**Background**

A university research group runs wireless sensor networks indoors. When a node fails, the network splits. The group needs a small wheeled robot that carries a spare radio node to the gap and stays there as a relay. It will build the robot itself, use it for its own experiments and keep changing its circuits.

**Goals**

- Carry one radio node of 0.1 kg, 32 × 58 mm in plan, with its sensors facing up and its whip aerial clear above the rest.
- Let the node come off without tools for a change of its two AA cells.
- Drive at 0.25 m/s or more on a level floor.
- Turn round on the spot inside a 500 mm circle.
- Cross door strips and taped cables 3 mm high.
- Measure distance travelled in steps of 10 mm or less.
- Keep a free bay of 50 × 150 × 40 mm for later equipment.

**Constraints**

- One robot a year.
- Parts and outside work: no more than 500 US dollars.
- Overall size, with leads and aerial: 350 × 240 × 230 mm high at most.
- Mass: 2.2 kg at most, ready to drive.
- Supply: the group's 7.2 V packs, 46 × 24 × 134 mm and 0.33 kg, changed without taking the robot apart.
- Controller: the group's own layout, 211 × 135 mm, with fixing holes on 202 × 125 mm. Its display and trial circuits must be reachable from above. A hand presses parts into it with up to 30 N.
- A jammed drive wheel and its mounting must take 0.25 N m for a few seconds.
- Dry indoor floors, 10 to 35 °C.

# The design

Positions are in millimetres from the middle of the decks: x toward the caster, y across, z up from the floor.

**What the floor asks of the wheels**

1. **Sizing load.** I size at the 2.2 kg limit, 21.6 N. With the axle at x = -72, the trailing caster's contact at x = 114 and the mass near the middle, the axle carries 114/186 = 61%, or 6.6 N a wheel. For knocks I take three times that, 20 N.

2. **The 3 mm strip sets the torque.** A 55 mm wheel climbing it has a lever of √(27.5² - 24.5²) = 12.5 mm, so it needs 6.6 × 12.5 = 83 N mm. The caster's own climb asks less, 8.4 × 11.2/19.5 × 27.5/2 = 66 N mm a wheel. Rolling on the level, at 3% of the weight, takes 0.03 × 21.6 × 27.5/2 = 9 N mm.

**Layout**

3. **Two driven wheels and a caster.** A car layout on the same 186 mm base, steered 30°, turns at 186/tan 30° = 322 mm radius and misses the 500 mm circle. Driving two wheels against each other turns the robot about the middle of its axle. The farthest deck corner then sweeps a circle of about 446 mm.

4. **Two decks, not one.** On one deck, side by side, controller, pack and free bay take 135 + 46 + 50 = 231 mm. Leads round the edge add 11 mm and break the 240 mm limit. End to end they take 211 + 46 + 50 = 307 mm. With the axle 55 mm from one end, the far corner then sweeps 2√(252² + 75²) = 526 mm, over the 500 mm circle. So the pack and bay go between two 254 × 203 mm decks, 53.5 mm apart, and the controller goes on top. The pack lies crosswise on hook-and-loop tape, peels off it and slides out sideways.

5. **Node beside the controller.** A third deck above the display would raise the aerial's tip from 205 to about 240 mm, over the limit. The controller is pushed to the far edge, which leaves a strip for the node at the caster end.

6. **Wheels under the deck.** Outside it they would make the robot at least 203 + 2 × 19 = 241 mm wide. Underneath, the tyres end 1 mm inside the deck's edge, with 1.8 mm between tyre and deck.

**Drive**

7. **Bought gearmotors.** Each is a 37 mm, 50:1 unit for 7.2 V, sold as 0.3 N m. Behind its bridge I rate it at 0.15 N m, at 0.6 A, against the 0.083 needed. It gives 0.29 N m/A above 0.08 A of idle current. A stall draws (7.2 - 2.1 V)/5 Ω = 1.0 A and gives 0.27 N m. The output shaft sits 7 mm below the motor's axis, so the case clears the floor by 16 mm; a central shaft would leave 9 mm.

8. **One bridge chip a motor.** A channel is rated at 1 A, and a full 8.4 V pack can push 1.25 A through a stalled motor. The channels are therefore paired for 2 A. At rated torque a chip sheds 0.6 A × 1.9 V + 0.35 W = 1.5 W; it may shed 2.07 W at 25 °C and 1.9 W at 35 °C.

9. **Bent brackets.** One 1.9 mm aluminium angle holds each gearmotor under the lower deck. A 20 N knock acts 33 mm from the deck screws. Across their two holes 25.2 mm of width remains, so the stress is 660 N mm/15.2 mm³ = 43 MPa. A sideways knock at the floor, 57 mm below the deck, makes it 75 MPa; the alloy yields at about 160 MPa.

10. **Wheel in layers.** An aluminium hub is locked to the shaft's flat by a set screw. It carries a nylon rim with a firm foam tyre. At 0.25 N m each of the two rim screws, 16 mm apart, takes 250/16 = 16 N.

**Knowing how far it has gone**

11. **A spoked disc on each hub.** Timing alone won't do, because the wheel slows from about 120 rpm idling to 54 rpm at rated torque. Fifteen white spokes give 30 edges a turn, or π × 55/30 = 5.8 mm. An infrared sensor on a small board reads them across 0.8 mm. One channel is enough for distance; the controller takes the direction from its own command.

**Decks and node**

12. **Aluminium 5052-H32 decks.** Steel of the same thickness would add about 0.8 kg and break the mass limit. The upper deck is 1.9 mm. The standoffs bring a 30 N press in toward its ends; even with all of it in the middle, the deck, taken as a beam, bends only 30 × 241³/(48 × 70,000 × 116) = 1.1 mm. The lower deck is 1.21 mm and sags 3.2 × 186³/(48 × 70,000 × 30) = 0.2 mm under the pack. A 2.4 mm acrylic sheet keeps solder joints and wire ends off the upper deck.

13. **Four long bolts join the decks.** These are 1/4-20 carriage bolts on 241 × 190 mm. Jam nuts above and below the upper deck set its height. Turned caps cover the threads.

14. **A snap clip for the node.** The cell holder is open underneath, so tape would meet only its thin end walls. A printed clip gives three strips of tape 900 mm² and hooks over the holder.

**Making one a year within 500 dollars**

No mould or press tool pays for itself on one robot, and milling a frame from solid would eat the budget. So the shapes suit processes without tooling:

- Laser-cut sheet: decks, plastic sheet, encoder discs and foam pads. All are flat and cut straight through.
- Laser and one bend: motor brackets, with holes clear of the bend.
- Turning: hubs, bolt caps, standoffs, feet and tyres.
- Nylon powder printing: rims and holder clip, with room left for the print's scatter.
- Circuit boards in FR4: controller, encoder, node and sensor boards.
- Bought: gearmotors, 45 mm caster, pack, display, breadboard, bridge chips, cell holder, aerial, connectors and fasteners.

**Leads**

- Each motor's two leads and its encoder cable rise through a grommet at x = -30. A cable tie below stops a pull from reaching the motor's tags.
- They run under the upper deck and round its far edge. The encoder cables go on to keyed sockets, the motor leads to the breadboard, where a wire staple pushed into a spare row holds them down.
- The pack feeds the controller through a keyed plug and a 5.5 × 2.1 barrel plug.
- The node's link isn't wired pin for pin. Its sockets face each other, so pins 1 and 3 cross.

**Assembly and service**

1. Bolt the brackets under the lower deck first; the gearmotors cover their screw heads.
2. Fit gearmotors and encoder boards.
3. Build each hub with disc, rim and tyre. Push it home on its thrust washer, ease it 0.1 mm and lock the set screw through the gap between disc and tyre.
4. Fit the caster, feet, corner bolts and lower nuts.
5. Level four jam nuts, lower the upper deck with its sheet and standoffs, then add top nuts and caps.
6. Mount the controller with display, breadboard and bridges.
7. Tape down the clip and snap in the node.
8. Wire up, staple down the motor leads and slide in the pack. With the robot lifted, check wheel directions and set the encoder trimmers. Then hold each turning tyre still in turn: both drives must switch off after one second.

For new AA cells, unplug the node's link lead and pull one clip arm aside with a fingernail.

**Check against the brief**

- Node, 0.1 kg, on top, sensors up and removable without tools: met. Aerial clear above the rest: met. A supply lead looped over the display would rise to about 6 mm below the height of its tip, so that lead takes the short way up past the decks' end. All leads on top stay below 165 mm, which leaves 205 - 165 = 40 mm of whip above them but less slack for changing circuits. Radio range is to be tested.
- Speed: met by estimate at 7.2 V, 0.34 m/s. With a pack run down to 6.0 V, the bridge takes 1.6 V and the winding 0.55 V; the remaining 3.85 V × 23.5 rpm/V gives about 90 rpm, 0.26 m/s. That is too close to call on an estimated bridge drop: measure it, and change packs at a higher voltage if it falls short.
- Turning circle: met, about 446 mm.
- 3 mm strips: torque is met, and the lowest part, the encoder disc, clears the floor by 6.5 mm. Driving forwards, the tyres need a grip coefficient of 12.5/24.5 = 0.51, to be tested.
- Distance steps: met, 5.8 mm.
- Free bay: met, 61 × 203 × 53.5 mm between pack and caster nuts.
- Size: met, about 288 × 215 × 205 mm.
- Mass: met by estimate, 1.9 kg.
- Pack: met; it slides out once unplugged and peeled off its tape.
- Controller: met for fit and access. The upper deck takes the 30 N press on the breadboard by estimate, at 30 × 241/4/122 = 15 MPa. The lower deck isn't shown to: the stress and sag at its corners, where the bolts bring the press in, must be worked out. A press at the controller's corners, and the board's own sag between its standoffs, are to be tested. With the caster swung forward, a press at the breadboard's far corner can tilt the robot (30 N × 34 mm against the weight's 19 N × 40 mm). Two acetal feet, screwed under the lower deck's caster-end corners, end 6.8 mm above the floor and stop the tilt at about 4°.
- 0.25 N m at a jammed wheel: bracket and rim screws hold by estimate. The bracket twists at 3 × 250/(25.2 × 1.9²) = 8 MPa; the screws press the nylon at 16/(3 × 2) = 3 MPa, against about 40. The set screw's grip, and the heating of motor and chip at 35 °C, are to be tested. Stalled on a full pack, a chip sheds about 3 W, over its lasting 1.9 W, so the one-second cut-off below must work first.
- Dry floors, 10 to 35 °C: met for the chips at rated torque, 1.5 W against 1.9 W; the other bought parts' data sheets are to be checked.
- Cost: not costed. Tool-free processes and catalogue parts serve it. Parts and outside work must be priced before ordering.

Weak spots, still open:

- With one encoder channel, a wheel pushed backwards counts as forwards; a second sensor would tell.
- The bridges have no current limit. On a full pack a jammed wheel can see (1.25 - 0.08) × 0.29 = 0.34 N m, above the gearmotor's 0.3. Left to the chip's thermal cut-out, that would last until the chip can burn a finger. Even at 54 rpm a wheel gives 27 edges a second, so the controller's program must switch both drives off when either wheel, told to turn, gives no edge for one second; a dead encoder then stops the robot too. The group has still to write this into its program and test it before the robot is used. The gearmotor's maker must be asked whether it takes 0.34 N m for that second.
- The 1.8 mm over the tyres leaves little for a bent deck; packing between brackets and deck would add room.
- The supply lead loops about 24 mm beyond the deck and can snag; it needs a clip.
- The caster bolts stand 22 mm above the lower deck; half-inch ones would stand 9 mm.
- The controller's open pin strips don't stop a plug that is turned round; the group must fit keyed ones.

design.py (build123d, millimetres) builds the pieces and their assembly, and ends with product, the parts list, where each made piece names the folder of its shop programs. Its other words: bodies: what moves as one, the first standing still; joins: how the copies of a body hold; joints: a tree, each at 0 in the pose drawn; rolls: how it runs on the floor; cables: drawn only; order: each copy with the way it comes from, and how far; show: about six seconds of the product at work; along: threaded on before the wire is fixed; yearly: how many are made in a year; spec: the ratings, loads, sizes and flows of such a product; drives: what moves each axis; tools: tool points with their payload. Part 1 of 2:

FILE: design.py
"""Two-deck relay robot: two geared wheels and a caster carry a controller and a radio mote."""

from math import cos, radians, sin, tan

from build123d import *


UP = (Align.CENTER, Align.CENTER, Align.MIN)
DOWN = (Align.CENTER, Align.CENTER, Align.MAX)
CUT = Mode.SUBTRACT
SIDES = (-1, 1)  # near, far


def polar(r, angle, about=(0, 0)):
    return (about[0] + r * cos(radians(angle)), about[1] + r * sin(radians(angle)))


def corners(length, width, about=(0, 0)):
    return [(about[0] + i * length / 2, about[1] + j * width / 2) for j in SIDES for i in SIDES]


# ---------------------------------------------------------------- decks
deck_length, deck_width, deck_corner = 254, 203, 2
lower_t, upper_t, plastic_t = 1.21, 1.9, 2.4
lower_top, deck_gap = 58, 53.5
lower_z = lower_top - lower_t
upper_z = lower_top + deck_gap
upper_top = upper_z + upper_t + plastic_t
m3_clear, bolt_clear = 3.4, 6.6

# 1/4-20 UNC carriage bolts, hexagon bolts and nuts
bolt_d, bolt_pitch, nut_flats, nut_h, jam_nut_h = 6.35, 1.27, 11.1, 5.6, 4
bolt_length, bolt_neck, bolt_head_d, bolt_head_h = 76.2, 2.1, 14.5, 3
caster_bolt_length = 25.4
bolt_places = corners(241, 190)
cap_d, cap_h, cap_slope, cap_round = 9, 17, 25, 3
cap_drill, cap_drill_point, cap_drill_depth, cap_tap_depth = 5.1, 140, 15, 13.05  # 1/4-20 UNC

# ---------------------------------------------------------------- drive
# A drive's own frame: z along the motor toward the wheel, y up, origin on the gearbox face.
axle_x, tyre_d, tyre_width, tyre_edge = -72, 55, 19, 1
axle_z = tyre_d / 2
face_y = 66  # gearbox faces from the centre line
wheel_angle = 17

# 37 mm gearmotor: six M3 on a 31 circle, boss 12 x 6, shaft 6 x 15 with a flat
case_d, case_length, case_seam = 37, 25, 21
face_circle, face_tap_depth, face_drill_depth = 31, 5.3, 6.1
boss_d, boss_h, bush_d, shaft_offset = 12, 6, 8, 7
shaft_d, shaft_play, shaft_out, shaft_tail, flat_length, flat_depth = 6, 0.03, 15, 12, 12, 0.5
shaft_end, flat_y = boss_h + shaft_out, shaft_d / 2 - flat_depth
output_at = (0, -shaft_offset)
motor_z = axle_z + shaft_offset
face_holes = [polar(face_circle / 2, a) for a in range(0, 360, 60)]
case_screws = [polar(face_circle / 2, a) for a in (90, 210, 330)]
motor_d, can_length, motor_cap_t, motor_vent = 33, 20, 3, (12, 3.5)  # its 520-size motor
tag_y, tag_h = 11, 3
end_play = 0.1

# Bent bracket
bracket_t, bracket_r, bracket_width, bracket_neck, bracket_flange = 1.9, 1.9, 39, 32, 14
bracket_top, bracket_bottom, bracket_chamfer, bracket_taper = lower_z - motor_z, -20, 11, (2, 8)
bracket_pitch, bracket_screw_y = 24.5, 58
bracket_holes = [(*output_at, boss_d + 0.4), *((*p, m3_clear) for p in face_holes[:4])]
bracket_screws = [(axle_x + i * bracket_pitch / 2, j * bracket_screw_y) for j in SIDES for i in SIDES]

hub_z, hub_d, hub_length, pilot_d, pilot_h, hub_chamfer = 9.5, 22, 9.5, 8, 2.5, 0.4  # behind the rim
thrust_washer_d, thrust_washer_bore, washer_t, neck_d = 10, 6.1, 0.5, 9  # the hub's neck stops on this washer
neck_h = hub_z - boss_h - washer_t - end_play
wheel_screws = [(-8, 0), (8, 0)]
set_screw_z = 3
rim_d, rim_bore, web_t, web_depth = 35, 32, 2, 13.5
rim_boss_d, rim_boss_h, rim_groove, pilot_play = 11, 0.8, 1.2, 0.3
web_z = hub_z + hub_length
rim_z = web_z + web_t + web_depth - tyre_width

# 15 spokes give 30 edges a turn
disc_d, disc_t, disc_bore, spokes, window_in, window_out = 42, 1.5, neck_d + 0.2, 15, 13.5, 19.5
board_t, board_hole_d = 1.6, 3.2
encoder_outline = (-19, 3.5, 20, 18)  # x0, y0, x1, y1
encoder_screws = face_holes[1:3]
encoder_spacer, encoder_socket, encoder_trimmer = 2, (16.5, 13.6), (-15.3, 13.8)
encoder_sensor = (0, (window_in + window_out) / 2 - shaft_offset)
encoder_z = bracket_t + encoder_spacer

# ---------------------------------------------------------------- caster
swivel_x, trail, caster_d, caster_width = 95, 19, 45, 17
caster_z = caster_d / 2
caster_plate, caster_pattern = (38, 70, 2), (24.5, 56)
caster_bolts = corners(*caster_pattern, (swivel_x, 0))
caster_plate_z = lower_z - caster_plate[2]
fork_t, fork_width, crown_r, nose_r = 1.8, 24, 19, 5.8
cone_top, cone_foot = 44.5, 27.5
ball_d, race_r, ball_count, kingpin_d, caster_axle_d = 4.76, 13, 16, 8, 6
crown_top = caster_plate_z - ball_d

# Feet at the caster end stop a tilt when a hand presses on the controller
foot_places = [(105, side * 92) for side in SIDES]
foot_d, foot_h, foot_tap_depth, foot_drill_depth = 10, 50, 9, 11

# ---------------------------------------------------------------- battery and wire ways
pack_width, pack_height, pack_length, sleeve_t, pack_cap_t = 46, 24, 134, 0.4, 2.6
cell_d, cell_length = 22.4, 42.6  # sub-C cells
pack_at = (-7.5, -17)
tape_t, pack_tape = 1, (20, 100)  # hook-and-loop tape
pack_z = lower_top + tape_t + pack_height / 2
wire_holes, wire_hole_d, grommet_bore, grommet_lip = [(-30, -8), (-30, 8)], 8, 5.6, 1.2
lead_d, jumper_d, sleeve_d, sleeve_length = 1.6, 1.4, 2.3, 13  # 22 gauge wire, and the shrink sleeve on a splice
tie_bore, tie_t, tie_width, tie_head = 3.9, 1, 2.5, 4.4  # under each grommet, so that a pull from above doesn't reach the motors' tags
spare_holes = [(22, -12, 4), (22, 12, 4), (73, -14, 4), (73, 14, 4), (-53, -76, 3)]
lower_holes = [
    *((*p, m3_clear) for p in bracket_screws),
    *((*p, wire_hole_d) for p in wire_holes),
    *spare_holes,
    *((*p, bolt_clear) for p in caster_bolts + bolt_places),
    *((*p, m3_clear) for p in foot_places),
]

# ---------------------------------------------------------------- controller, in the decks' x and y
controller_outline = (-105.5, -34, 105.5, 101)
standoff_places = corners(202, 125, (0, 33.5))
standoff_d, standoff_h = 7, 12.7
upper_holes = [*((*p, m3_clear) for p in standoff_places), *((*p, bolt_clear) for p in bolt_places)]
controller_z, controller_t = upper_top + standoff_h, 2
controller_top = controller_z + controller_t
pitch, socket_h, header_pin, header_reach = 2.54, 8.5, 0.64, 6
jack_at, jack_axis_h = (-108, -15), 6.5  # mouth of the 5.5 x 2.1 barrel jack
jack_slots = [(13.7, 0, 90), (7.7, 0, 90), (10.7, -4.7, 0)]  # from its mouth: x, y, turn
serial_at, serial_axis_h, serial_pitch, serial_depth = (-106, 26.5), 6.25, 25, 9.7  # face of the DE-9 socket, and its fixing holes
serial_holes = [(serial_at[0] + serial_depth, serial_at[1] + side * serial_pitch / 2) for side in SIDES]
display_at, display_size, display_spacer = (-58.5, 70), (80, 36), 11  # 1602 module
display_pattern, display_hole_d, display_glass, bezel_t = (75, 31), 2.7, (69, 24, 7), 0.5
display_holes = corners(*display_pattern, display_at)
display_pin_1 = (display_at[0] - 32, display_at[1] + display_pattern[1] / 2)
display_z = controller_top + display_spacer
left_socket, right_socket = (-7, 5), (61, -19)  # first contacts of the port sockets
five_volt_socket = (-45, -31)  # first pin of a right-angle socket
rail_socket, rail_socket_h = (-76, 95.5), 7  # JST XH
encoder_sockets, link_socket, side_entry_h = [(-87, 101), (-63, 101)], (100, -16), 2.4  # mouths of JST PH sockets

bread_at, bread_width, bread_length, bread_h, bread_rail = (30, 23), 35.2, 82, 8.7, 9.5
bread_gutter, bread_edge, bread_tab, bread_tab_pitch = (2, 2.6), 0.9, (4.5, 1.8, 6), 52
bread_rows, chip_leg = 30, (0.3, 0.5)
plus_rail, minus_rail = -7, -8  # their columns
bridge_rows, capacitor_rows = (8, 17), (5, 19)  # a bridge for each motor; the second stands behind the first
bread_pad = (40, 12, 6)
bread_z = controller_top + bread_pad[2]
bread_top = bread_z + bread_h

# ---------------------------------------------------------------- mote
mote_at, mote_width, mote_length = (97, -67), 32, 58
holder_h, holder_wall, holder_round, holder_bay = 14.2, 1.6, 6, 14.6
holder_inside = mote_length - 2 * holder_wall
contact_t, contact_boss, link_t = 0.5, 1.2, 0.3
aa_d, aa_length, aa_pitch, aa_z = 14.3, 50.3, 15, 6.2  # IEC LR6
mote_pad = (14, 54, 2.4)
stack_at, stack_size, stack_h = (-12.5, -4.5), (5.5, 33), 4.3  # Hirose DF9, 51 contacts
sounder_at, sounder_size = (-2, -20), (14, 14, 7.5)
antenna_x, antenna_jack_h = 11.5, 1.9  # MMCX
mote_link_at, mote_power_at = (5, 25.5), (-8, 25.5)
clip_t, clip_corner, clip_window, clip_stop, clip_play = 1, 4, (8.4, 50.6), (16, 1.9, 2), 0.2  # under the holder
clip_arm_t, clip_arm_width, clip_barb, clip_lead, clip_lip, barb_play = 1.2, 20, 0.8, 1.7, 0.7, 0.3
holder_tape = (6, 50, 0.25)  # three strips under the clip
clip_width = aa_pitch + clip_window[0] + 2 * holder_tape[0]
clip_z = upper_top + holder_tape[2]
holder_z = clip_z + clip_t
mote_z = holder_z + holder_h + mote_pad[2]
sensor_z = mote_z + board_t + stack_h
antenna_d, antenna_lean, antenna_stem, antenna_knee_r, antenna_neck = 2.8, 19, 55, 8, 6
loop_turn, loop_r, loop_angles, loop_straight = 100, 5.7, (180, 50), 3
antenna_boot, antenna_wire_d, antenna_tip = (3.4, 5), 0.5, 1
plug_size, plug_barrel_d, plug_reach, insulator_d, jacket_seat = 4.6, 2.4, 5.3, 1.6, 1  # MMCX


# ================================================================ sketches
def half_section(points):
    """The (r, z) outline of a turned piece."""
    with BuildSketch(Plane.XZ) as section:
        Polygon(*points, align=None)
    return section.sketch


def plate_outline(holes):
    with BuildSketch() as plate:
        RectangleRounded(deck_length, deck_width, deck_corner)
        for x, y, d in holes:
            with Locations((x, y)):
                Circle(d / 2, mode=CUT)
    return plate.sketch


def board_outline(outline, holes=()):
    x0, y0, x1, y1 = outline
    with BuildSketch() as board:
        with Locations(((x0 + x1) / 2, (y0 + y1) / 2)):
            RectangleRounded(x1 - x0, y1 - y0, 1)
        if holes:
            with Locations(*holes):
                Circle(board_hole_d / 2, mode=CUT)
    return board.sketch


def bore_line(d, z0, z1, lead):
    """A bore with a lead-in at each end, from its top to its bottom."""
    return [(d / 2 + lead, z1), (d / 2, z1 - lead), (d / 2, z0 + lead), (d / 2 + lead, z0)]


def drilled(d, depth, point_angle):
    """A blind hole down from z = 0 that ends in the drill's point."""
    return half_section([(0, 0), (d / 2, 0), (d / 2, -depth), (0, -depth - d / 2 / tan(radians(point_angle / 2)))])


def tube(d, bore, length):
    with BuildPart() as ring:
        Cylinder(d / 2, length, align=UP)
        Hole(bore / 2)
    return ring.part


# ================================================================ decks
def make_lower_deck():
    with BuildPart() as deck:
        extrude(plate_outline(lower_holes), lower_t)
    return deck.part


def make_upper_deck():
    with BuildPart() as deck:
        extrude(plate_outline(upper_holes), upper_t)
    return deck.part


def make_plastic_sheet():
    with BuildPart() as sheet:
        extrude(plate_outline(upper_holes), plastic_t)
    return sheet.part


cap_shoulder = cap_h - cap_d / 2 * tan(radians(cap_slope))


def make_bolt_cap():
    with BuildPart() as cap:
        revolve(half_section([(0, 0), (cap_d / 2, 0), (cap_d / 2, cap_shoulder), (0, cap_h)]), Axis.Z)
        fillet(cap.edges().filter_by(GeomType.CIRCLE).sort_by(Axis.Z)[-1], cap_round)
        revolve(mirror(drilled(cap_drill, cap_drill_depth, cap_drill_point), Plane.XY, mode=Mode.PRIVATE), Axis.Z, mode=CUT)
        Cylinder(bolt_d / 2, cap_tap_depth, align=UP, mode=CUT)
    return cap.part


def make_standoff():
    with BuildPart() as standoff:
        Cylinder(standoff_d / 2, standoff_h, align=UP)
        chamfer(standoff.edges().filter_by(GeomType.CIRCLE), 0.3)
        Hole(3 / 2)
    return standoff.part


def make_foot():
    """Hangs under the lower deck; z = 0 bears on it."""
    with BuildPart() as foot:
        Cylinder(foot_d / 2, foot_h, align=DOWN)
        chamfer(foot.edges().filter_by(GeomType.CIRCLE), 0.5)
        Cylinder(3 / 2, foot_tap_depth, align=DOWN, mode=CUT)
        Cylinder(2.5 / 2, foot_drill_depth, align=DOWN, mode=CUT)
    return foot.part


# ================================================================ gearmotor; z = 0 is the gearbox face
def make_gearcase():
    with BuildPart() as case:
        Cylinder(case_d / 2, case_length, align=DOWN)
        chamfer(case.edges().filter_by(GeomType.CIRCLE), 0.4)
        seam = [(case_d / 2, 0.3 - case_seam), (case_d / 2 - 0.3, -case_seam), (case_d / 2, -0.3 - case_seam)]
        revolve(half_section(seam), Axis.Z, mode=CUT)
        with Locations(output_at):
            Cylinder(boss_d / 2, boss_h, align=UP)
        chamfer(case.edges().sort_by(Axis.Z)[-1], 0.4)
        with BuildSketch(Plane.XY.offset(boss_h)):  # the seam round the bush
            with Locations(output_at):
                Circle(bush_d / 2 + 0.2)
                Circle(bush_d / 2, mode=CUT)
        extrude(amount=-0.3, mode=CUT)
        with Locations((*output_at, boss_h)):
            Hole(shaft_d / 2, boss_h + shaft_tail + end_play)
        with Locations(*face_holes):
            Cylinder(3 / 2, face_tap_depth, align=DOWN, mode=CUT)
            Cylinder(2.5 / 2, face_drill_depth, align=DOWN, mode=CUT)
        with Locations(*case_screws):  # the sunk heads of its own screws
            Cylinder(2.2, 2, align=DOWN, mode=CUT)
            with Locations((0, 0, -2)):
                add(pan_screw(2, 3))
    return case.part


def make_output_shaft():
    r = (shaft_d - shaft_play) / 2
    with BuildPart() as shaft:
        revolve(half_section([(0, -shaft_tail), (r, -shaft_tail), (r, shaft_end - 0.4), (r - 0.4, shaft_end), (0, shaft_end)]), Axis.Z)
        with Locations((0, flat_y, shaft_end)):
            Box(shaft_d, 1, flat_length, align=(Align.CENTER, Align.MIN, Align.MAX), mode=CUT)
    return shaft.part


def make_motor_can():
    with BuildPart() as can:
        with Locations((0, 0, -case_length)):
            Cylinder(motor_d / 2, can_length, align=DOWN)
        fillet(can.edges().sort_by(Axis.Z)[-1], 1.2)
        with BuildSketch(Plane.YZ):
            with Locations((0, motor_vent[1] - case_length - can_length)):
                SlotOverall(*motor_vent)
        extrude(amount=motor_d, both=True, mode=CUT)
        with Locations((0, 0, -case_length)):
            Cylinder(motor_d / 2 - 2, can_length, align=DOWN)
    return can.part


motor_back = -case_length - can_length - motor_cap_t


def make_motor_brush_cap():
    with BuildPart() as cap:
        with Locations((0, 0, motor_back)):
            Cylinder(motor_d / 2, motor_cap_t, align=UP)
            Cylinder(3.5, 1.5, align=DOWN)
        with Locations(*((0, side * tag_y, motor_back) for side in SIDES)):
            Box(2.8, 0.5, tag_h, align=DOWN)  # solder tags
            with Locations((0, 0, 1.2 - tag_h)):
                Cylinder(0.6, 1, rotation=(90, 0, 0), mode=CUT)
    return cap.part


# ================================================================ bracket, wheel and encoder
def bracket_outline(top):
    """Wide round the face screws, narrow toward the bend."""
    half, neck = bracket_width / 2, bracket_neck / 2
    side = [(half - bracket_chamfer, bracket_bottom), (half, bracket_bottom + bracket_chamfer), (half, bracket_taper[0]), (neck, bracket_taper[1]), (neck, top)]
    with BuildSketch() as outline:
        Polygon(*side, *((-x, y) for x, y in reversed(side)), align=None)
    return outline.sketch


def make_motor_bracket():
    with BuildPart() as bracket:
        with BuildSketch(Plane.YZ):
            under = bracket_top - bracket_t
            section = [(bracket_bottom, 0), (under, 0), (under, -bracket_flange), (bracket_top, -bracket_flange), (bracket_top, bracket_t), (bracket_bottom, bracket_t)]
            Polygon(*section, align=None)
        extrude(amount=bracket_width / 2, both=True)
        across = bracket.edges().filter_by(Axis.X)
        fillet(across.sort_by_distance((0, under, 0))[0], bracket_r)
        across = bracket.edges().filter_by(Axis.X)
        fillet(across.sort_by_distance((0, bracket_top, bracket_t))[0], bracket_r + bracket_t)
        extrude(bracket_outline(bracket_top + 1), bracket_flange + 1, both=True, mode=Mode.INTERSECT)
        for x, y, d in bracket_holes:
            with Locations((x, y)):
                Cylinder(d / 2, 4 * bracket_t, mode=CUT)
        with Locations(*((i * bracket_pitch / 2, bracket_top, bracket_screw_y - face_y) for i in SIDES)):
            Cylinder(m3_clear / 2, 4 * bracket_t, rotation=(90, 0, 0), mode=CUT)
    return bracket.part


hub_profile = [
    (neck_d / 2 - 0.3, -neck_h),
    (neck_d / 2, 0.3 - neck_h),
    (neck_d / 2, 0),
    (hub_d / 2 - hub_chamfer, 0),
    (hub_d / 2, hub_chamfer),
    (hub_d / 2, hub_length - hub_chamfer),
    (hub_d / 2 - hub_chamfer, hub_length),
    (pilot_d / 2, hub_length),
    (pilot_d / 2, hub_length + pilot_h - 0.3),
    (pilot_d / 2 - 0.3, hub_length + pilot_h),
]


def make_hub():
    """Its neck centres the encoder disc; pushed home on the thrust washer, it leaves the disc 0.7 or more above the sensor."""
    with BuildPart() as hub:
        revolve(half_section(hub_profile + bore_line(shaft_d, -neck_h, hub_length + pilot_h, 0.3)), Axis.Z)
        with Locations(*wheel_screws):
            Hole(3 / 2)
        with Locations((0, 0, set_screw_z)):
            Cylinder(3 / 2, hub_d, rotation=(-90, 0, 0), align=UP, mode=CUT)
    return hub.part


def make_rim():
    """z = 0 is the web's face on the hub."""
    with BuildPart() as rim:
        with Locations((0, 0, rim_z - web_z)):
            Cylinder(rim_d / 2, tyre_width, align=UP)
        chamfer(rim.edges().filter_by(GeomType.CIRCLE), 0.3)
        Hole(rim_bore / 2)
        Cylinder(rim_bore / 2, web_t, align=UP)
        with BuildSketch(Plane.XY.offset(web_t)):
            Circle(rim_bore / 2)
            Circle(rim_bore / 2 - rim_groove, mode=CUT)
        extrude(amount=-0.8, mode=CUT)
        with Locations((0, 0, web_t)):
            Cone(rim_boss_d / 2 - 0.4, rim_boss_d / 2 - 0.6, rim_boss_h, align=UP)
        Hole((pilot_d + pilot_play) / 2)
        Cone((pilot_d + pilot_play) / 2 + 0.4, (pilot_d + pilot_play) / 2, 0.4, align=UP, mode=CUT)
        with Locations(*wheel_screws):
            Hole(m3_clear / 2)
    return rim.part


def make_tyre():
    with BuildPart() as tyre:
        Cylinder(tyre_d / 2, tyre_width, align=UP)
        fillet(tyre.edges().filter_by(GeomType.CIRCLE), tyre_edge)
        Hole(rim_d / 2)
    return tyre.part


def make_encoder_disc():
    with BuildPart() as disc:
        with BuildSketch():
            Circle(disc_d / 2)
            Circle(disc_bore / 2, mode=CUT)
            with Locations(*wheel_screws):
                Circle(m3_clear / 2, mode=CUT)
        extrude(amount=disc_t)
        with BuildSketch(Plane.XZ) as window:
            with Locations((window_in, 0)):
                Rectangle(window_out - window_in, disc_t, align=Align.MIN)
        window = revolve(axis=Axis.Z, revolution_arc=180 / spokes, mode=Mode.PRIVATE)
        with PolarLocations(0, spokes):
            add(window, mode=CUT)
    return disc.part


def make_encoder_board():
    with BuildPart() as board:
        extrude(board_outline(encoder_outline, encoder_screws), board_t)
    return board.part


# ================================================================ caster; origin on the floor under the swivel
def make_caster_plate():
    length, width, thickness = caster_plate
    under_crown = crown_top - fork_t - end_play
    with BuildPart() as plate:
        with BuildSketch(Plane.XY.offset(caster_plate_z)):
            RectangleRounded(length, width, 6)
            with Locations(*corners(*caster_pattern)):
                Circle(bolt_clear / 2, mode=CUT)
        extrude(amount=thickness)
        inner_race = race_r - ball_d / 2 - end_play
        kingpin = [
            (0, caster_plate_z),
            (inner_race, caster_plate_z),
            (inner_race, crown_top + 2),
            (inner_race - 1.5, crown_top + 0.5),
            (kingpin_d / 2, crown_top + 0.5),
            (kingpin_d / 2, under_crown),
            (6.5, under_crown),
            (5.5, under_crown - 1.8),
            (0, under_crown - 2.2),
        ]
        revolve(half_section(kingpin), Axis.Z)
    return plate.part


def make_caster_ball():
    with BuildPart() as ball:
        Sphere(ball_d / 2)
    return ball.part


def make_caster_fork():
    half, under = fork_width / 2, crown_top - fork_t
    slope = (crown_r - half) / (cone_top - cone_foot)
    lip_r, lip_z = race_r + ball_d / 2 + end_play, crown_top + 3

    def skirt(wall, top):
        return half_section([(0, top), (crown_r - wall, top), (crown_r - wall, cone_top), (half - wall - 4 * slope, cone_foot - 4), (0, cone_foot - 4)])

    with BuildSketch(Plane.XZ) as side:
        with BuildLine():
            nose = [polar(nose_r, angle, (trail, caster_z)) for angle in (238, 310, 20)]
            crown = [(crown_r + 1, under - 1), (crown_r + 1, lip_z), (-crown_r - 1, lip_z), (-crown_r - 1, under - 1)]
            Polyline(nose[2], (16.5, cone_top), *crown, (-13, cone_top), (1, cone_foot + 1), nose[0])
            ThreePointArc(*nose)
        make_face()
    with BuildPart() as fork:
        revolve(skirt(0, lip_z), Axis.Z)
        with Locations((0, 0, under - 2)):
            Box(2 * trail, fork_width, under, align=(Align.MIN, Align.CENTER, Align.MAX))
        revolve(skirt(fork_t, under), Axis.Z, mode=CUT)
        with Locations((0, 0, under - 1)):
            Box(2 * trail, fork_width - 2 * fork_t, under, align=(Align.MIN, Align.CENTER, Align.MAX), mode=CUT)
        with Locations((crown_r, 0, cone_top)):
            Box(2 * trail, 2 * fork_width, under, align=(Align.MIN, Align.CENTER, Align.MIN), mode=CUT)
        extrude(side.sketch, crown_r + 1, both=True, mode=Mode.INTERSECT)
        with Locations((0, 0, crown_top)):
            Cylinder(lip_r, lip_z, align=UP, mode=CUT)
        Hole(kingpin_d / 2 + end_play)
        with Locations((trail, 0, caster_z)):
            Cylinder(caster_axle_d / 2, 2 * fork_width, rotation=(90, 0, 0), mode=CUT)
    return fork.part


def make_caster_axle():
    r, half = caster_axle_d / 2, fork_width / 2
    head = [(r, half), (4.5, half), (4.2, half + 1.1), (2.6, half + 1.4), (1.8, half + 0.2), (0, half + 0.2)]
    with BuildPart() as axle:
        revolve(half_section([(r, -z) for r, z in reversed(head)] + head), Axis.Z)
    return axle.part


def make_caster_wheel():
    half, hub_half = caster_width / 2, fork_width / 2 - fork_t - 0.3
    with BuildPart() as wheel:
        Cylinder(caster_d / 2, caster_width)
        fillet(wheel.edges().filter_by(GeomType.CIRCLE), 2.5)
        for side in SIDES:
            for r in (13.6, 16):
                with Locations((0, 0, side * half)):
                    Torus(r, 0.6, mode=CUT)
            revolve(half_section([(0, side * half), (11.8, side * half), (10.8, side * (half - 3.5)), (0, side * (half - 3.5))]), Axis.Z, mode=CUT)
        Cylinder(6, 2 * hub_half)
        Hole(caster_axle_d / 2 + 0.1)
    return wheel.part


# ================================================================ battery pack; z along it, origin in its middle
def make_pack_sleeve():
    with BuildPart() as room:
        with BuildSketch():
            SlotOverall(pack_width - 2 * sleeve_t, pack_height - 2 * sleeve_t)
        extrude(amount=pack_length / 2 - sleeve_t, both=True)
        fillet(room.edges().filter_by(Plane.XY), 2.5 - sleeve_t)
    with BuildPart() as sleeve:
        with BuildSketch():
            SlotOverall(pack_width, pack_height)
        extrude(amount=pack_length / 2, both=True)
        fillet(sleeve.edges().filter_by(Plane.XY), 2.5)
        add(room.part, mode=CUT)
        with BuildSketch():
            Ellipse(17.3, 8.8)
        extrude(amount=pack_length, both=True, mode=CUT)
    return sleeve.part


def make_pack_cap():
    with BuildPart() as cap:
        with BuildSketch():
            SlotOverall(pack_width - 2 * sleeve_t, pack_height - 2 * sleeve_t)
        extrude(amount=pack_cap_t)
        fillet(cap.edges().group_by(Axis.Z)[-1], 2.5 - sleeve_t)
        with Locations((0, 9.3), (0, -9.3)):
            Cylinder(2.6, 3 * pack_cap_t, mode=CUT)  # vents
    return cap.part


def make_pack_cells():
    """Two sticks of three cells, in series through a strap at one end."""
    with BuildPart() as cell:
        Cylinder(cell_d / 2, cell_length - 0.8, align=UP)
        fillet(cell.edges().filter_by(GeomType.CIRCLE), 0.8)
        Cylinder(5, cell_length, align=UP)
    with BuildPart() as cells:
        with Locations(Rot(0, 0, 0), Rot(0, 180, 0)):
            with Locations(*((pack_width / 2 - pack_height / 2 + 0.25, 0, (k - 1.5) * cell_length) for k in range(3))):
                add(cell.part)
        with Locations((0, 0, 1.5 * cell_length)):
            Box(cell_d + 6, 7, 0.1, align=UP)
    return cells.part


def pad(length, width, thickness):
    with BuildPart() as block:
        with BuildSketch():
            RectangleRounded(length, width, 0.5)
        extrude(amount=thickness)
    return block.part


def make_grommet():
    with BuildPart() as grommet:
        r, lip = wire_hole_d / 2, grommet_lip
        ring = [(r + lip, -lip), (r + lip, 0), (r, 0), (r, lower_t), (r + lip, lower_t), (r + lip, lower_t + lip)]
        revolve(half_section(ring + bore_line(grommet_bore, -lip, lower_t + lip, 0.4)), Axis.Z)
    return grommet.part


def make_cable_tie():
    """Drawn tight round one drive's leads, with its tail cut off; z = 0 bears on the grommet."""
    with BuildPart() as band:
        Cylinder(tie_bore / 2 + tie_t, tie_width, align=DOWN)
        with Locations((tie_bore / 2 + 0.3, 0)):
            Box(tie_head, tie_head, tie_head - 1, align=(Align.MIN, Align.CENTER, Align.MAX))
        Hole(tie_bore / 2)
    return band.part


def make_pack_plug():
    with BuildPart() as plug:
        Box(13, 7, 27, align=UP)
        with Locations((0, 0, 9)):
            Box(14, 8, 12, align=UP)
        chamfer(plug.edges().filter_by(Axis.Z), 1)
        with Locations((0, 4.5, 7)):
            Box(4, 2, 12, align=UP)
        with Locations(*((x, 0, z) for x in (-3, 3) for z in (0, 27))):
            Cylinder(2, 8, mode=CUT)
    return plug.part


def make_wire_nut():
    with BuildPart() as nut:
        revolve(half_section([(4.6, 0), (5.5, 0), (5.2, 4), (3.5, 17), (2.8, 18), (0, 18), (0, 14), (1.5, 14)]), Axis.Z)
        with BuildSketch(Plane.XZ):
            Polygon((4.6, 4), (5.3, 4), (4.3, 17), (3, 17), align=None)
        rib = extrude(amount=0.45, both=True, mode=Mode.PRIVATE)
        with PolarLocations(0, 12):
            add(rib)
    return nut.part


# ================================================================ controller
def make_controller_board():
    with BuildPart() as board:
        extrude(board_outline(controller_outline, standoff_places), controller_t)
        with Locations(*display_holes):
            Hole(display_hole_d / 2)
        with Locations(*serial_holes):
            Hole(board_hole_d / 2)
        with BuildSketch():
            for x, y, turn in jack_slots:
                with Locations((jack_at[0] + x, jack_at[1] + y)):
                    SlotOverall(3, 1, rotation=turn)
        extrude(amount=controller_t, mode=CUT)
    return board.part


def make_serial_socket():
    """Right-angle DE-9 socket to IEC 60807-3; its face at x = 0 looks to -x."""
    along = (Align.MIN, Align.CENTER, Align.MIN)
    with BuildPart() as socket:
        Box(3, 30.8, 2 * serial_axis_h, align=along)
        Box(13, 30.8, 2.5, align=along)
        Box(13, 17, 11, align=along)
        with BuildSketch(Plane.YZ) as shell:
            with Locations((0, serial_axis_h)):
                Trapezoid(16.3, 7.9, 80, rotation=180)
            fillet(shell.vertices(), 2)
            with Locations(*(((k - 4) * 2.77 / 2, serial_axis_h + 1.42 * (-1) ** k) for k in range(9))):
                Circle(0.55, mode=CUT)
        extrude(amount=-5)
        with Locations(Plane.YZ):
            with Locations(*((side * serial_pitch / 2, serial_axis_h) for side in SIDES)):
                Cylinder(1.4, 3, align=UP, mode=CUT)
    return socket.part


def make_power_jack():
    """5.5 x 2.1 barrel jack; its mouth at x = 0 faces -x."""
    along = (Align.MIN, Align.CENTER, Align.MIN)
    with BuildPart() as jack:
        Box(14.2, 9, jack_axis_h, align=along)
        Box(3.5, 9, 11, align=along)
        with Locations(Plane.YZ):
            with Locations((0, jack_axis_h)):
                Cylinder(4.2, 13.7, align=UP)
                Cylinder(5.5 / 2, 10, align=UP, mode=CUT)
                with Locations((0, 0, 1.5)):
                    Cylinder(2.1 / 2, 9, align=UP)
    return jack.part


def make_barrel_plug():
    """z = 0 is the shoulder; the barrel points to -z."""
    with BuildPart() as plug:
        revolve(half_section([(1.05, 0), (1.05, -9.5), (2.45, -9.5), (2.75, -9.2), (2.75, 0), (3.8, 0), (3.8, 16), (3.2, 18), (2.5, 29), (0, 29), (0, 0)]), Axis.Z)
        for z in range(19, 28, 2):
            revolve(half_section([(2.1, z), (4, z), (4, z + 0.8), (2.1, z + 0.8)]), Axis.Z, mode=CUT)
    return plug.part


def make_display_board():
    with BuildPart() as board:
        Box(*display_size, board_t, align=UP)
        with Locations(*corners(*display_pattern)):
            Hole(display_hole_d / 2)
    return board.part


def make_display_bezel():
    with BuildPart() as bezel:
        Box(display_glass[0] + 2 * bezel_t, display_glass[1] + 2 * bezel_t, display_glass[2] + bezel_t, align=UP)
        chamfer(bezel.edges().group_by(Axis.Z)[-1], bezel_t)
        Box(*display_glass, align=UP, mode=CUT)
        Box(64.5, 15, 8, align=UP, mode=CUT)
        for x, length in ((-17, 28), (3.5, 7), (19.5, 22)):
            with Locations((x, 0)):
                Box(length, 26, 2.8, align=UP, mode=CUT)
    return bezel.part


def make_display_glass():
    with BuildPart() as glass:
        Box(*display_glass, align=UP)
    return glass.part


def make_display_header():
    """Sixteen-way socket; origin at contact 1."""
    with BuildPart() as header:
        with Locations((7.5 * pitch, 0)):
            Box(16 * pitch, pitch, socket_h, align=UP)
        with Locations(*((k * pitch, 0, socket_h) for k in range(16))):
            Box(header_pin, header_pin, header_reach + 0.5, align=DOWN, mode=CUT)
    return header.part


def make_display_pins():
    """The display's pin strip; z = 0 bears on the socket."""
    with BuildPart() as strip:
        with Locations((7.5 * pitch, 0)):
            Box(16 * pitch, pitch, display_spacer - socket_h, align=UP)
            with GridLocations(pitch, 0, 16, 1):
                Box(header_pin, header_pin, header_reach, align=DOWN)
    return strip.part


def make_hex_spacer():
    with BuildPart() as spacer:
        with BuildSketch():
            RegularPolygon(4.5 / 2, 6, major_radius=False)
            Circle(2.5 / 2, mode=CUT)
        extrude(amount=display_spacer)
    return spacer.part


def tie_point(row, column):
    """A breadboard hole from its middle: columns -5 to -1 and 1 to 5, and the two rails."""
    x = {plus_rail: -21, minus_rail: -21 - pitch}.get(column, (abs(column) + 0.5) * pitch * (1 if column > 0 else -1))
    return (x, (row - (bread_rows - 1) / 2) * pitch)


def make_breadboard():
    strips = [tie_point(row, c) for row in range(bread_rows) for c in range(-5, 6) if c]
    rails = [tie_point(row, c) for row in range(bread_rows) for c in (plus_rail, minus_rail) if row % 6]
    gripping = [tie_point(row + k, c) for row in bridge_rows for k in range(8) for c in SIDES]
    gripping += [tie_point(row, c) for row in capacitor_rows for c in (plus_rail, minus_rail)]
    left, seam, gutter = -bread_width / 2 - bread_rail, -bread_width / 2, bread_gutter[0] / 2
    with BuildPart() as bread:
        with BuildSketch(Plane.XZ) as section:
            for x0, x1 in ((left, seam - 0.1), (seam + 0.1, -gutter), (gutter, bread_width / 2)):
                with Locations((x0, 0)):
                    Rectangle(x1 - x0, bread_h, align=(Align.MIN, Align.MAX))
            with Locations((left, -bread_gutter[1])):
                Rectangle(bread_width + bread_rail, bread_h - bread_gutter[1], align=(Align.MIN, Align.MAX))
            fillet(section.vertices().group_by(Axis.Y)[-1], bread_edge)
        extrude(amount=bread_length / 2, both=True)
        with BuildSketch(Plane.XY.offset(-bread_h)):  # dovetails for a further rail
            with Locations(*((left - bread_tab[1] / 2, end * bread_tab_pitch / 2) for end in SIDES)):
                Trapezoid(*bread_tab[:2], 70, rotation=-90)
        extrude(amount=bread_tab[2])
        with BuildSketch():
            with Locations(*strips, *rails):
                Rectangle(1, 1)
        extrude(amount=-2, mode=CUT, clean=False)
        with BuildSketch():  # the spring clips are drawn only where they grip a part
            with Locations(*gripping):
                Rectangle(chip_leg[0] - 0.03, chip_leg[1])
        extrude(amount=-5, mode=CUT, clean=False)
    return bread.part


def make_bridge_chip():
    """DIP-16 on rows 7.62 apart; z = 0 is the seating plane."""
    with BuildPart() as chip:
        with Locations((0, 0, 0.4)):
            Box(6.4, 19.6, 3.3, align=UP)
        chamfer(chip.edges().group_by(Axis.Z)[-1], 0.3)
        with Locations((0, 9.8, 3.7)):
            Cylinder(1, 1, mode=CUT)
        with GridLocations(3 * pitch - 0.5, pitch, 2, 8):
            Box(0.9, 1.5, 2.2, align=UP)
        with GridLocations(3 * pitch, pitch, 2, 8):
            Box(*chip_leg, 4, align=DOWN)
    return chip.part


def make_bridge_capacitor():
    """Multilayer ceramic, on leads 2.54 apart; z = 0 is the seating plane."""
    with BuildPart() as capacitor:
        Box(4, 2.5, 3.2, align=UP)
        fillet(capacitor.edges().group_by(Axis.Z)[-1] + capacitor.edges().filter_by(Axis.Z), 0.9)
        with GridLocations(pitch, 0, 2, 1):
            Box(*chip_leg, 4, align=DOWN)
    return capacitor.part


def make_breadboard_pad():
    return pad(*bread_pad)


# ================================================================ mote
mote_outline = (-mote_width / 2, -mote_length / 2, mote_width / 2, mote_length / 2)


def link_outline():
    with BuildSketch() as link:
        with Locations((0, -1.8)):
            Rectangle(aa_pitch, 1.6)
        with Locations((-aa_pitch / 2, 0), (aa_pitch / 2, 0)):
            Circle(3)
            Circle(1.5, mode=CUT)
    return link.sketch


def make_cell_holder():
    """Two AA cells side by side, open underneath."""
    with BuildPart() as holder:
        Box(mote_width, mote_length, holder_h, align=UP)
        fillet(holder.edges().filter_by(Axis.Y).group_by(Axis.Z)[0], holder_round)
        fillet(holder.edges().filter_by(Axis.Y).group_by(Axis.Z)[-1], 0.4)
        for side in SIDES:
            with Locations((side * aa_pitch / 2, 0, aa_z)):
                Cylinder(holder_bay / 2, holder_inside, rotation=(90, 0, 0), mode=CUT)
                Box(holder_bay, holder_inside, aa_z, align=DOWN, mode=CUT)
        Box(mote_width, holder_inside, 4, align=UP, mode=CUT)
        with BuildSketch(Plane.XZ):
            with Locations((-aa_pitch / 2, aa_z), (aa_pitch / 2, aa_z)):
                Circle(1.5)
        extrude(amount=mote_length, both=True, mode=CUT)
        with BuildSketch(Plane.XZ.offset(mote_length / 2)):
            with Locations((0, aa_z + 1.5)):
                SlotOverall(8, 1.8, rotation=90)
            with Locations((0, aa_z - 1.3)):
                Circle(1.3)
        extrude(amount=-holder_wall, mode=CUT)
        with BuildSketch(Plane.XZ.offset(mote_length / 2)):  # the sunk panel round the keyhole
            with Locations((0, holder_h / 2)):
                RectangleRounded(5, holder_h - 2.4, 0.5)
        extrude(amount=-0.3, mode=CUT)
        extrude(Plane.XZ.offset(holder_inside / 2) * Pos(0, aa_z) * link_outline(), link_t, mode=CUT)
    return holder.part


def make_holder_clip():
    """The holder's end walls stand on its plate, round two stops, and two arms hook over its top; z = 0 is the taped face."""
    inner, hook = mote_width / 2 + clip_play, clip_t + holder_h + barb_play
    outer, tip, top = inner + clip_arm_t, mote_width / 2 - clip_barb, hook + 0.3 + clip_lead
    root = [(outer, clip_t), (inner - 3, clip_t), (inner, clip_t + 1.5)]
    barb = [(inner, hook), (tip, hook), (tip, top - clip_lead), (inner, top)]
    lip = [(outer + clip_lip, top), (outer + clip_lip, top - 0.8), (outer, hook)]  # for a fingernail
    with BuildPart() as clip:
        with BuildSketch():
            RectangleRounded(clip_width, mote_length, clip_corner)
            with GridLocations(aa_pitch, 0, 2, 1):  # the cells dip into these windows
                RectangleRounded(*clip_window, 1, mode=CUT)
        extrude(amount=clip_t)
        with Locations(*((0, end * (holder_inside / 2 - clip_play - clip_stop[1] / 2), clip_t) for end in SIDES)):
            Box(*clip_stop, align=UP)
        chamfer(clip.edges().group_by(Axis.Z)[-1], 0.5)
        with BuildSketch(Plane.XZ):
            Polygon(*reversed(root + barb + lip), align=None)
            mirror(about=Plane.YZ)
        extrude(amount=clip_arm_width / 2, both=True)
    return clip.part


def make_holder_link():
    """The strip that puts the two cells in series."""
    with BuildPart() as link:
        extrude(link_outline(), link_t)
    return link.part


def make_holder_rivet():
    """An eyelet through the end wall, with the contact on its inner end; z = 0 is the wall's inner face."""
    w = holder_wall
    contact = [(0, -contact_boss), (2.4, -contact_boss), (2.65, 0.25 - contact_boss), (2.65, -contact_t), (3.5, -contact_t), (3.5, 0), (1.5, 0)]
    eyelet = [(1.5, w), (3.7, w), (3.7, w + 0.3), (2.4, w + 0.3), (2, w + 0.7), (1.2, w + 0.7), (1, w), (0, w)]
    with BuildPart() as rivet:
        revolve(half_section(contact + eyelet), Axis.Z)
        with Locations((0, 0, w + 0.3)):
            with PolarLocations(1.8, 6):  # its rolled end splits into petals
                Box(1.6, 0.3, 0.5, align=UP, mode=CUT)
    return rivet.part


spring_length = holder_inside - aa_length - contact_t - contact_boss


def make_holder_spring():
    """A coil spring at its fitted length"""
    return tube(6.5, 5.3, spring_length)


def make_aa_cell():
    with BuildPart() as cell:
        Cylinder(aa_d / 2, aa_length - 1.2, align=UP)
        chamfer(cell.edges().filter_by(GeomType.CIRCLE), 0.45)
        Cylinder(2.55, aa_length, align=UP)
    return cell.part


def make_mote_pad():
    return pad(*mote_pad)


def make_mote_board():
    with BuildPart() as board:
        extrude(board_outline(mote_outline), board_t)
    return board.part


def make_sensor_board():
    with BuildPart() as board:
        extrude(board_outline(mote_outline), board_t)
    return board.part


def make_stack_header():
    with BuildPart() as header:
        Box(*stack_size, stack_h - 1, align=UP)
        with Locations((0, 0, 1)):
            Box(stack_size[0] - 1.6, stack_size[1] - 3, stack_h, align=UP, mode=CUT)
    return header.part


def make_stack_socket():
    """Hangs under the sensor board and fills the header below it."""
    with BuildPart() as socket:
        Box(*stack_size, 1, align=DOWN)
        Box(stack_size[0] - 1.6, stack_size[1] - 3, stack_h - 1, align=DOWN)
    return socket.part


def make_sounder():
    with BuildPart() as sounder:
        Box(*sounder_size, align=UP)
        chamfer(sounder.edges().filter_by(Axis.Z), 0.6)
        with Locations((0, 0, sounder_size[2])):
            Hole(1.2, 2)
    return sounder.part


def make_antenna_jack():
    """MMCX jack; its mouth at y = 0 faces -y."""
    with BuildPart() as jack:
        Box(3.8, 5, 2 * antenna_jack_h, align=(Align.CENTER, Align.MIN, Align.MIN))
        with Locations((0, 0, antenna_jack_h)):
            Cylinder(plug_barrel_d / 2, 2 * plug_reach - plug_size, rotation=(90, 0, 0), mode=CUT)
    return jack.part


def plug_passage(d, reach):
    """The way from the plug's barrel round to the whip's foot."""
    with BuildPart() as passage:
        Sphere(d / 2)
        Cylinder(d / 2, reach, rotation=(-90, 0, 0), align=UP)
        Cylinder(d / 2, jacket_seat, align=UP)
    return passage.part


def make_antenna_plug():
    """The earthed shell of a right-angle MMCX plug; it grips only the whip's jacket."""
    with BuildPart() as plug:
        Box(plug_size, plug_size, plug_size)
        chamfer(plug.edges(), 0.3)
        Cylinder(plug_barrel_d / 2, plug_reach, rotation=(-90, 0, 0), align=UP)
        add(plug_passage(insulator_d, plug_reach), mode=CUT)
        with Locations((0, 0, jacket_seat)):
            Cylinder(antenna_d / 2, plug_size, align=UP, mode=CUT)
    return plug.part


def make_antenna_insulator():
    with BuildPart() as insulator:
        add(plug_passage(insulator_d, plug_reach))
        add(plug_passage(antenna_wire_d, plug_reach), mode=CUT)
    return insulator.part


def whip_path(beyond=0):
    """A little over a quarter wave at 916 MHz, with its tip looped."""
    with BuildLine() as path:
        stem = Line((0, 0, jacket_seat), (0, 0, antenna_stem))
        knee_top = (antenna_knee_r * (1 - cos(radians(antenna_lean))), 0, antenna_stem + antenna_knee_r * sin(radians(antenna_lean)))
        knee = TangentArc(stem @ 1, knee_top, tangent=stem % 1)
        neck = Line(knee @ 1, knee @ 1 + (knee % 1) * antenna_neck)
        ahead = neck % 1
        aside = Vector(0, 1, 0).cross(ahead).rotate(Axis((0, 0, 0), ahead), loop_turn)
        square, run = ahead.cross(aside), neck
        for angle, straight in zip(map(radians, loop_angles), (loop_straight, loop_straight + beyond)):
            reach = square.cross(run % 1) * (1 - cos(angle)) + (run % 1) * sin(angle)
            bend = TangentArc(run @ 1, run @ 1 + reach * loop_r, tangent=run % 1)
            run = Line(bend @ 1, bend @ 1 + (bend % 1) * straight)
    return path.wire()


def make_antenna():
    """The whip's soft jacket, with a boot above the plug; a knock bends it aside."""
    path = whip_path()
    with BuildPart() as jacket:
        with BuildSketch(Plane.XY.offset(jacket_seat)):
            Circle(antenna_d / 2)
            Circle(antenna_wire_d / 2, mode=CUT)
        sweep(path=path)
        with BuildSketch(Plane.XY.offset(plug_size / 2)):
            Circle(antenna_boot[0] / 2)
            Circle(antenna_wire_d, mode=CUT)
        extrude(amount=antenna_boot[1])
    return jacket.part


def make_antenna_wire():
    """The conductor, from the plug's centre contact to its bare tip."""
    path = whip_path(antenna_tip)
    with BuildPart() as conductor:
        with BuildSketch(Plane.XY.offset(jacket_seat)):
            Circle(antenna_wire_d / 2)
        sweep(path=path)
        add(plug_passage(antenna_wire_d, plug_reach - 0.5))
    return conductor.part


# ================================================================ standard parts
def shank(d, length):
    return [(0, -length), (0.38 * d, -length), (d / 2, 0.12 * d - length)]


def screw(d, length, head, key=0, key_depth=0):
    """head: its (r, z) outline from the shank to the axis; key: across the hexagon socket, or 0 for a cross recess."""
    top = head[-1][1]
    with BuildPart() as part:
        revolve(half_section(shank(d, length) + head), Axis.Z)
        with BuildSketch(Plane.XY.offset(top)):
            if key:
                RegularPolygon(key / 2, 6, major_radius=False)
            else:
                Rectangle(d, 0.22 * d)
                Rectangle(0.22 * d, d)
        extrude(amount=-(key_depth or 0.45 * d), mode=CUT)
    return part.part


def pan_screw(d, length):
    r, h = {2: (2, 1.6), 2.5: (2.5, 2.1), 3: (2.8, 2.4)}[d]
    return screw(d, length, [(d / 2, 0), (r, 0), (r, 0.45 * h), (0.84 * r, 0.8 * h), (0.57 * r, h), (0, h)])


def hexagon_blank(flats, height):
    with BuildPart() as blank:
        with BuildSketch():
            RegularPolygon(flats / 2, 6, major_radius=False)
        extrude(amount=height)
        r, lead = flats / 2, flats * 0.06
        revolve(half_section([(0, 0), (r - 0.05, 0), (1.18 * r, lead), (1.18 * r, height - lead), (r - 0.05, height), (0, height)]), Axis.Z, mode=Mode.INTERSECT)
    return blank.part


def hexagon_nut(d, flats, height, collar=0):
    with BuildPart() as nut:
        add(hexagon_blank(flats, height))
        if collar:
            with Locations((0, 0, height)):
                Cone(0.47 * flats, 0.4 * flats, collar, align=UP)
        Hole(d / 2)
    return nut.part


def make_corner_bolt():
    """Carriage bolt; the corners of its square neck bear on the deck at z = 0."""
    with BuildPart() as bolt:
        with BuildSketch(Plane.XZ):
            with BuildLine():
                rim = (bolt_head_d / 2, bolt_neck + 0.7)
                outline = Polyline((0, bolt_neck + bolt_head_h), *shank(bolt_d, bolt_length - bolt_neck), (bolt_d / 2, bolt_neck), (rim[0], bolt_neck), rim)
                TangentArc(outline @ 0, rim, tangent=(1, 0))
            make_face()
        revolve(axis=Axis.Z)
        Box(6.7, 6.7, bolt_neck, align=UP)
    return bolt.part


def make_caster_bolt():
    with BuildPart() as bolt:
        add(hexagon_blank(nut_flats, 4))
        revolve(half_section(shank(bolt_d, caster_bolt_length) + [(bolt_d / 2, 0), (0, 0)]), Axis.Z)
    return bolt.part


# ================================================================ places
FLIP = Rot(180, 0, 0)
drive_frames = [Plane((axle_x, side * face_y, motor_z), (-side, 0, 0), (0, side, 0)).location for side in SIDES]
wheel_frames = [frame * Pos(*output_at) * Rot(0, 0, wheel_angle) for frame in drive_frames]
swivel = Pos(swivel_x, 0, 0)
caster_axle = Pos(swivel_x + trail, 0, caster_z) * Rot(90, 0, 0)
pack = Pos(*pack_at, pack_z) * Rot(90, 0, 0)
mote = Pos(*mote_at, 0)
holder_feet = [mote * Pos(k * (clip_width - holder_tape[0]) / 2, 0, upper_top) for k in (-1, 0, 1)]
bread = Pos(*bread_at, bread_top)
splices = [Plane((-19, 83.5, 159.5), z_dir=(32, -18, -3)).location, Plane((-15, 85.8, 155.5), z_dir=(28, -13, -2)).location]

pack_plug = Pos(-36, 59, 78) * Rot(0, -24, 0)
wire_nuts = [Pos(-127, 50, 85) * Rot(0, 190, 0), Pos(-123, 34, 93) * Rot(90, 0, 0)]
barrel_plug = Pos(*jack_at, controller_top + jack_axis_h) * Rot(0, -90, 0)
antenna_foot = mote * Pos(antenna_x, -(mote_length + plug_size) / 2, mote_z + board_t + antenna_jack_h) * Rot(0, -antenna_lean, 0)


def in_drives(*places):
    return [frame * place for frame in drive_frames for place in places]


def on_wheels(*places):
    return [frame * place for frame in wheel_frames for place in places]


def cell_end(side, end):
    """The inner face of the holder's end wall, on a cell's axis, with z pointing out."""
    return mote * Pos(side * aa_pitch / 2, end * holder_inside / 2, holder_z + aa_z) * Rot(-90 * end, 0, 0)


if __name__ == "__main__":
    corner_bolt, caster_bolt, cap, standoff, foot = make_corner_bolt(), make_caster_bolt(), make_bolt_cap(), make_standoff(), make_foot()
    nut, jam_nut, lock_nut = hexagon_nut(bolt_d, nut_flats, nut_h), hexagon_nut(bolt_d, nut_flats, jam_nut_h), hexagon_nut(3, 5.5, 2.4, 1.6)
    m3x6, m3x8, m3x10, display_screw = pan_screw(3, 6), pan_screw(3, 8), pan_screw(3, 10), pan_screw(2.5, 6)
    button = [(1.5, 0), (2.85, 0), (2.85, 0.25), (2.3, 1), (1.2, 1.65), (0, 1.65)]
    disc_screw, encoder_screw = screw(3, 6, button, 2, 1), screw(3, 10, button, 2, 1)
    wheel_screw = screw(3, 6, [(1.5, 0), (2.75, 0), (2.75, 2.7), (2.5, 3), (0, 3)], 2.5, 1.6)
    set_screw = screw(3, 8, [(1.5, 0), (0, 0)], 1.5, 2)
    gearcase, output_shaft, can, brush_cap = make_gearcase(), make_output_shaft(), make_motor_can(), make_motor_brush_cap()
    bracket, washer = make_motor_bracket(), tube(thrust_washer_d, thrust_washer_bore, washer_t)
    hub, rim, tyre, disc, encoder_board = make_hub(), make_rim(), make_tyre(), make_encoder_disc(), make_encoder_board()
    board_spacer, hex_spacer, grommet, wire_nut = tube(6, 3.2, encoder_spacer), make_hex_spacer(), make_grommet(), make_wire_nut()
    ball, pack_cap, cable_tie = make_caster_ball(), make_pack_cap(), make_cable_tie()
    breadboard_pad, bridge, capacitor, stack_header = make_breadboard_pad(), make_bridge_chip(), make_bridge_capacitor(), make_stack_header()
    holder_pad, sleeve = pad(*holder_tape), tube(sleeve_d, lead_d, sleeve_length)
    rivet, spring, aa_cell = make_holder_rivet(), make_holder_spring(), make_aa_cell()
    cap_z = pack_length / 2 - sleeve_t - pack_cap_t

    assembly = Compound(children=[
        Pos(0, 0, lower_z) * make_lower_deck(),  # Lower deck-1
        Pos(0, 0, upper_z) * make_upper_deck(),  # Upper deck-1
        Pos(0, 0, upper_z + upper_t) * make_plastic_sheet(),  # Plastic sheet-1
        *[Pos(*p, lower_z) * FLIP * corner_bolt for p in bolt_places],  # Corner bolt
        *[Pos(*p, lower_top) * Rot(0, 0, 30) * nut for p in bolt_places],  # Corner nut
        *[Pos(*p, z) * jam_nut for z in (upper_z - jam_nut_h, upper_top) for p in bolt_places],  # Deck nut
        *[Pos(*p, upper_top + jam_nut_h) * cap for p in bolt_places],  # Bolt cap
        *[Pos(*p, lower_z) * grommet for p in wire_holes],  # Grommet
        *[Pos(*p, lower_z - grommet_lip) * cable_tie for p in wire_holes],  # Cable tie
        *[frame * bracket for frame in drive_frames],  # Motor bracket
        *[Pos(*p, lower_z - bracket_t) * FLIP * m3x10 for p in bracket_screws],  # Bracket screw
        *[Pos(*p, lower_top) * lock_nut for p in bracket_screws],  # Bracket nut
        *[frame * gearcase for frame in drive_frames],  # Gearcase
        *[frame * can for frame in drive_frames],  # Motor can
        *[frame * brush_cap for frame in drive_frames],  # Motor brush cap
        *[at * output_shaft for at in wheel_frames],  # Output shaft
        *[at * m3x6 for at in in_drives(*(Pos(*p, bracket_t) for p in face_holes[::3]))],  # Face screw
        *[at * board_spacer for at in in_drives(*(Pos(*p, bracket_t) for p in encoder_screws))],  # Encoder spacer
        *[at * encoder_board for at in in_drives(Pos(0, 0, encoder_z))],  # Encoder board
        *[at * encoder_screw for at in in_drives(*(Pos(*p, encoder_z + board_t) for p in encoder_screws))],  # Encoder screw
        *[at * washer for at in on_wheels(Pos(0, 0, boss_h))],  # Thrust washer
        *[at * hub for at in on_wheels(Pos(0, 0, hub_z))],  # Hub
        *[at * set_screw for at in on_wheels(Pos(0, flat_y + 8, hub_z + set_screw_z) * Rot(-90, 0, 0))],  # Set screw
        *[at * disc for at in on_wheels(Pos(0, 0, hub_z - disc_t))],  # Encoder disc
        *[at * disc_screw for at in on_wheels(*(Pos(*p, hub_z - disc_t) * FLIP for p in wheel_screws))],  # Disc screw
        *[at * rim for at in on_wheels(Pos(0, 0, web_z))],  # Rim
        *[at * tyre for at in on_wheels(Pos(0, 0, rim_z))],  # Tyre
        *[at * wheel_screw for at in on_wheels(*(Pos(*p, web_z + web_t) for p in wheel_screws))],  # Wheel screw
        swivel * make_caster_plate(),  # Caster plate-1
        *[swivel * Pos(*polar(race_r, k * 360 / ball_count), crown_top + ball_d / 2) * ball for k in range(ball_count)],  # Caster ball
        swivel * make_caster_fork(),  # Caster fork-1
        caster_axle * make_caster_axle(),  # Caster axle-1
        caster_axle * make_caster_wheel(),  # Caster wheel-1
        *[Pos(*p, caster_plate_z) * FLIP * caster_bolt for p in caster_bolts],  # Caster bolt
        *[Pos(*p, lower_top) * Rot(0, 0, 15) * jam_nut for p in caster_bolts],  # Caster nut
        *[Pos(*p, lower_z) * foot for p in foot_places],  # Foot
        *[Pos(*p, lower_top) * m3x8 for p in foot_places],  # Foot screw
        Pos(*pack_at, lower_top) * pad(*pack_tape, tape_t),  # Battery pad-1
        pack * make_pack_sleeve(),  # Battery sleeve-1
        *[pack * Rot(a, 0, 0) * Pos(0, 0, cap_z) * pack_cap for a in (0, 180)],  # Battery cap
        pack * make_pack_cells(),  # Battery cells-1
        pack_plug * make_pack_plug(),  # Battery plug-1
        *[at * wire_nut for at in wire_nuts],  # Wire nut
        *[at * sleeve for at in splices],  # Splice sleeve
        *[Pos(*p, upper_top) * standoff for p in standoff_places],  # Standoff
        *[Pos(*p, upper_z) * FLIP * m3x10 for p in standoff_places],  # Standoff screw
        Pos(0, 0, controller_z) * make_controller_board(),  # Controller board-1
        *[Pos(*p, controller_top) * m3x8 for p in standoff_places],  # Board screw
        Pos(*jack_at, controller_top) * make_power_jack(),  # Power jack-1
        Pos(*serial_at, controller_top) * make_serial_socket(),  # Serial socket-1
        barrel_plug * make_barrel_plug(),  # Barrel plug-1
        Pos(*display_pin_1, controller_top) * make_display_header(),  # Display header-1
        Pos(*display_pin_1, controller_top + socket_h) * make_display_pins(),  # Display pins-1
        *[Pos(*p, controller_top) * hex_spacer for p in display_holes],  # Display spacer
        Pos(*display_at, display_z) * make_display_board(),  # Display board-1
        Pos(*display_at, display_z + board_t) * make_display_bezel(),  # Display bezel-1
        Pos(*display_at, display_z + board_t) * make_display_glass(),  # Display glass-1
        *[at * display_screw for at in [Pos(*p, controller_z) * FLIP for p in display_holes] + [Pos(*p, display_z + board_t) for p in display_holes]],  # Display screw
        *[Pos(bread_at[0] - bread_rail / 2, bread_at[1] + end * (bread_length - bread_pad[1] - 4) / 2, controller_top) * breadboard_pad for end in SIDES],  # Breadboard pad
        bread * make_breadboard(),  # Breadboard-1
        *[bread * Pos(0, tie_point(row + 3.5, 1)[1]) * bridge for row in bridge_rows],  # Bridge chip
        *[bread * Pos(*tie_point(row, plus_rail)) * Pos(-pitch / 2, 0) * capacitor for row in capacitor_rows],  # Bridge capacitor
        *[at * holder_pad for at in holder_feet],  # Holder pad
        mote * Pos(0, 0, clip_z) * make_holder_clip(),  # Holder clip-1
        mote * Pos(0, 0, holder_z) * make_cell_holder(),  # Cell holder-1
        *[cell_end(side, end) * rivet for end in SIDES for side in SIDES],  # Holder rivet
        cell_end(0, -1) * make_holder_link(),  # Holder link-1
        *[cell_end(side, side) * Pos(0, 0, -contact_t) * FLIP * spring for side in SIDES],  # Holder spring
        *[cell_end(side, side) * Pos(0, 0, -contact_t - spring_length) * FLIP * aa_cell for side in SIDES],  # AA cell
        mote * Pos(0, 0, holder_z + holder_h) * make_mote_pad(),  # Mote pad-1
        mote * Pos(0, 0, mote_z) * make_mote_board(),  # Mote board-1
        *[mote * Pos(*stack_at, z + board_t) * stack_header for z in (mote_z, sensor_z)],  # Stack header
        mote * Pos(*stack_at, sensor_z) * make_stack_socket(),  # Stack socket-1
        mote * Pos(0, 0, sensor_z) * make_sensor_board(),  # Sensor board-1
        mote * Pos(*sounder_at, sensor_z + board_t) * make_sounder(),  # Sounder-1
        mote * Pos(antenna_x, -mote_length / 2, mote_z + board_t) * make_antenna_jack(),  # Antenna jack-1
        antenna_foot * make_antenna_plug(),  # Antenna plug-1
        antenna_foot * make_antenna_insulator(),  # Antenna insulator-1
        antenna_foot * make_antenna_wire(),  # Antenna wire-1
        antenna_foot * make_antenna(),  # Antenna-1
    ])


# ================================================================ product
def copies(name, count):
    return [f"{name}-{k + 1}" for k in range(count)]


def made(name, material, finish, **more):
    return {name: {"folder": name.lower().replace(" ", "_"), "material": material, "finish": finish, **more}}


def unit(sold_as, material, finish, grams, threads=()):
    return {"bought": sold_as, "material": material, "finish": finish, "grams": grams, **({"threads": list(threads)} if threads else {})}


def thread(male, d, thread_pitch, z0, z1, at=(0, 0)):
    return {"male": male, "d": d, "pitch": thread_pitch, "from": [*at, z0], "to": [*at, z1]}


def put(names, way=None, travel=30):
    return {"put": [names] if isinstance(names, str) else names, **({"from": list(way), "travel": travel} if way else {})}


def point(place, x=0, y=0, z=0):
    return tuple((place * Pos(x, y, z)).position)


def heading(place, x=0, y=0, z=0):
    return tuple(Vector(point(place, x, y, z)) - place.position)


def wire(d, colour, start, leaves, *way, end, enters):
    """A lead from start to end, through the points of its way."""
    points = [Vector(p) for p in (start, *way, end)]
    turns = [(b - a).normalized() + (c - b).normalized() for a, b, c in zip(points, points[1:], points[2:])]
    ways = [Vector(leaves), *turns, Vector(enters)]
    return {"d": d, "finish": colour + " plastic", "through": [["frame", list(p), list(w.normalized())] for p, w in zip(points, ways)]}


def tie(row, column):
    x, y = tie_point(row, column)
    return (bread_at[0] + x, bread_at[1] + y, bread_top)
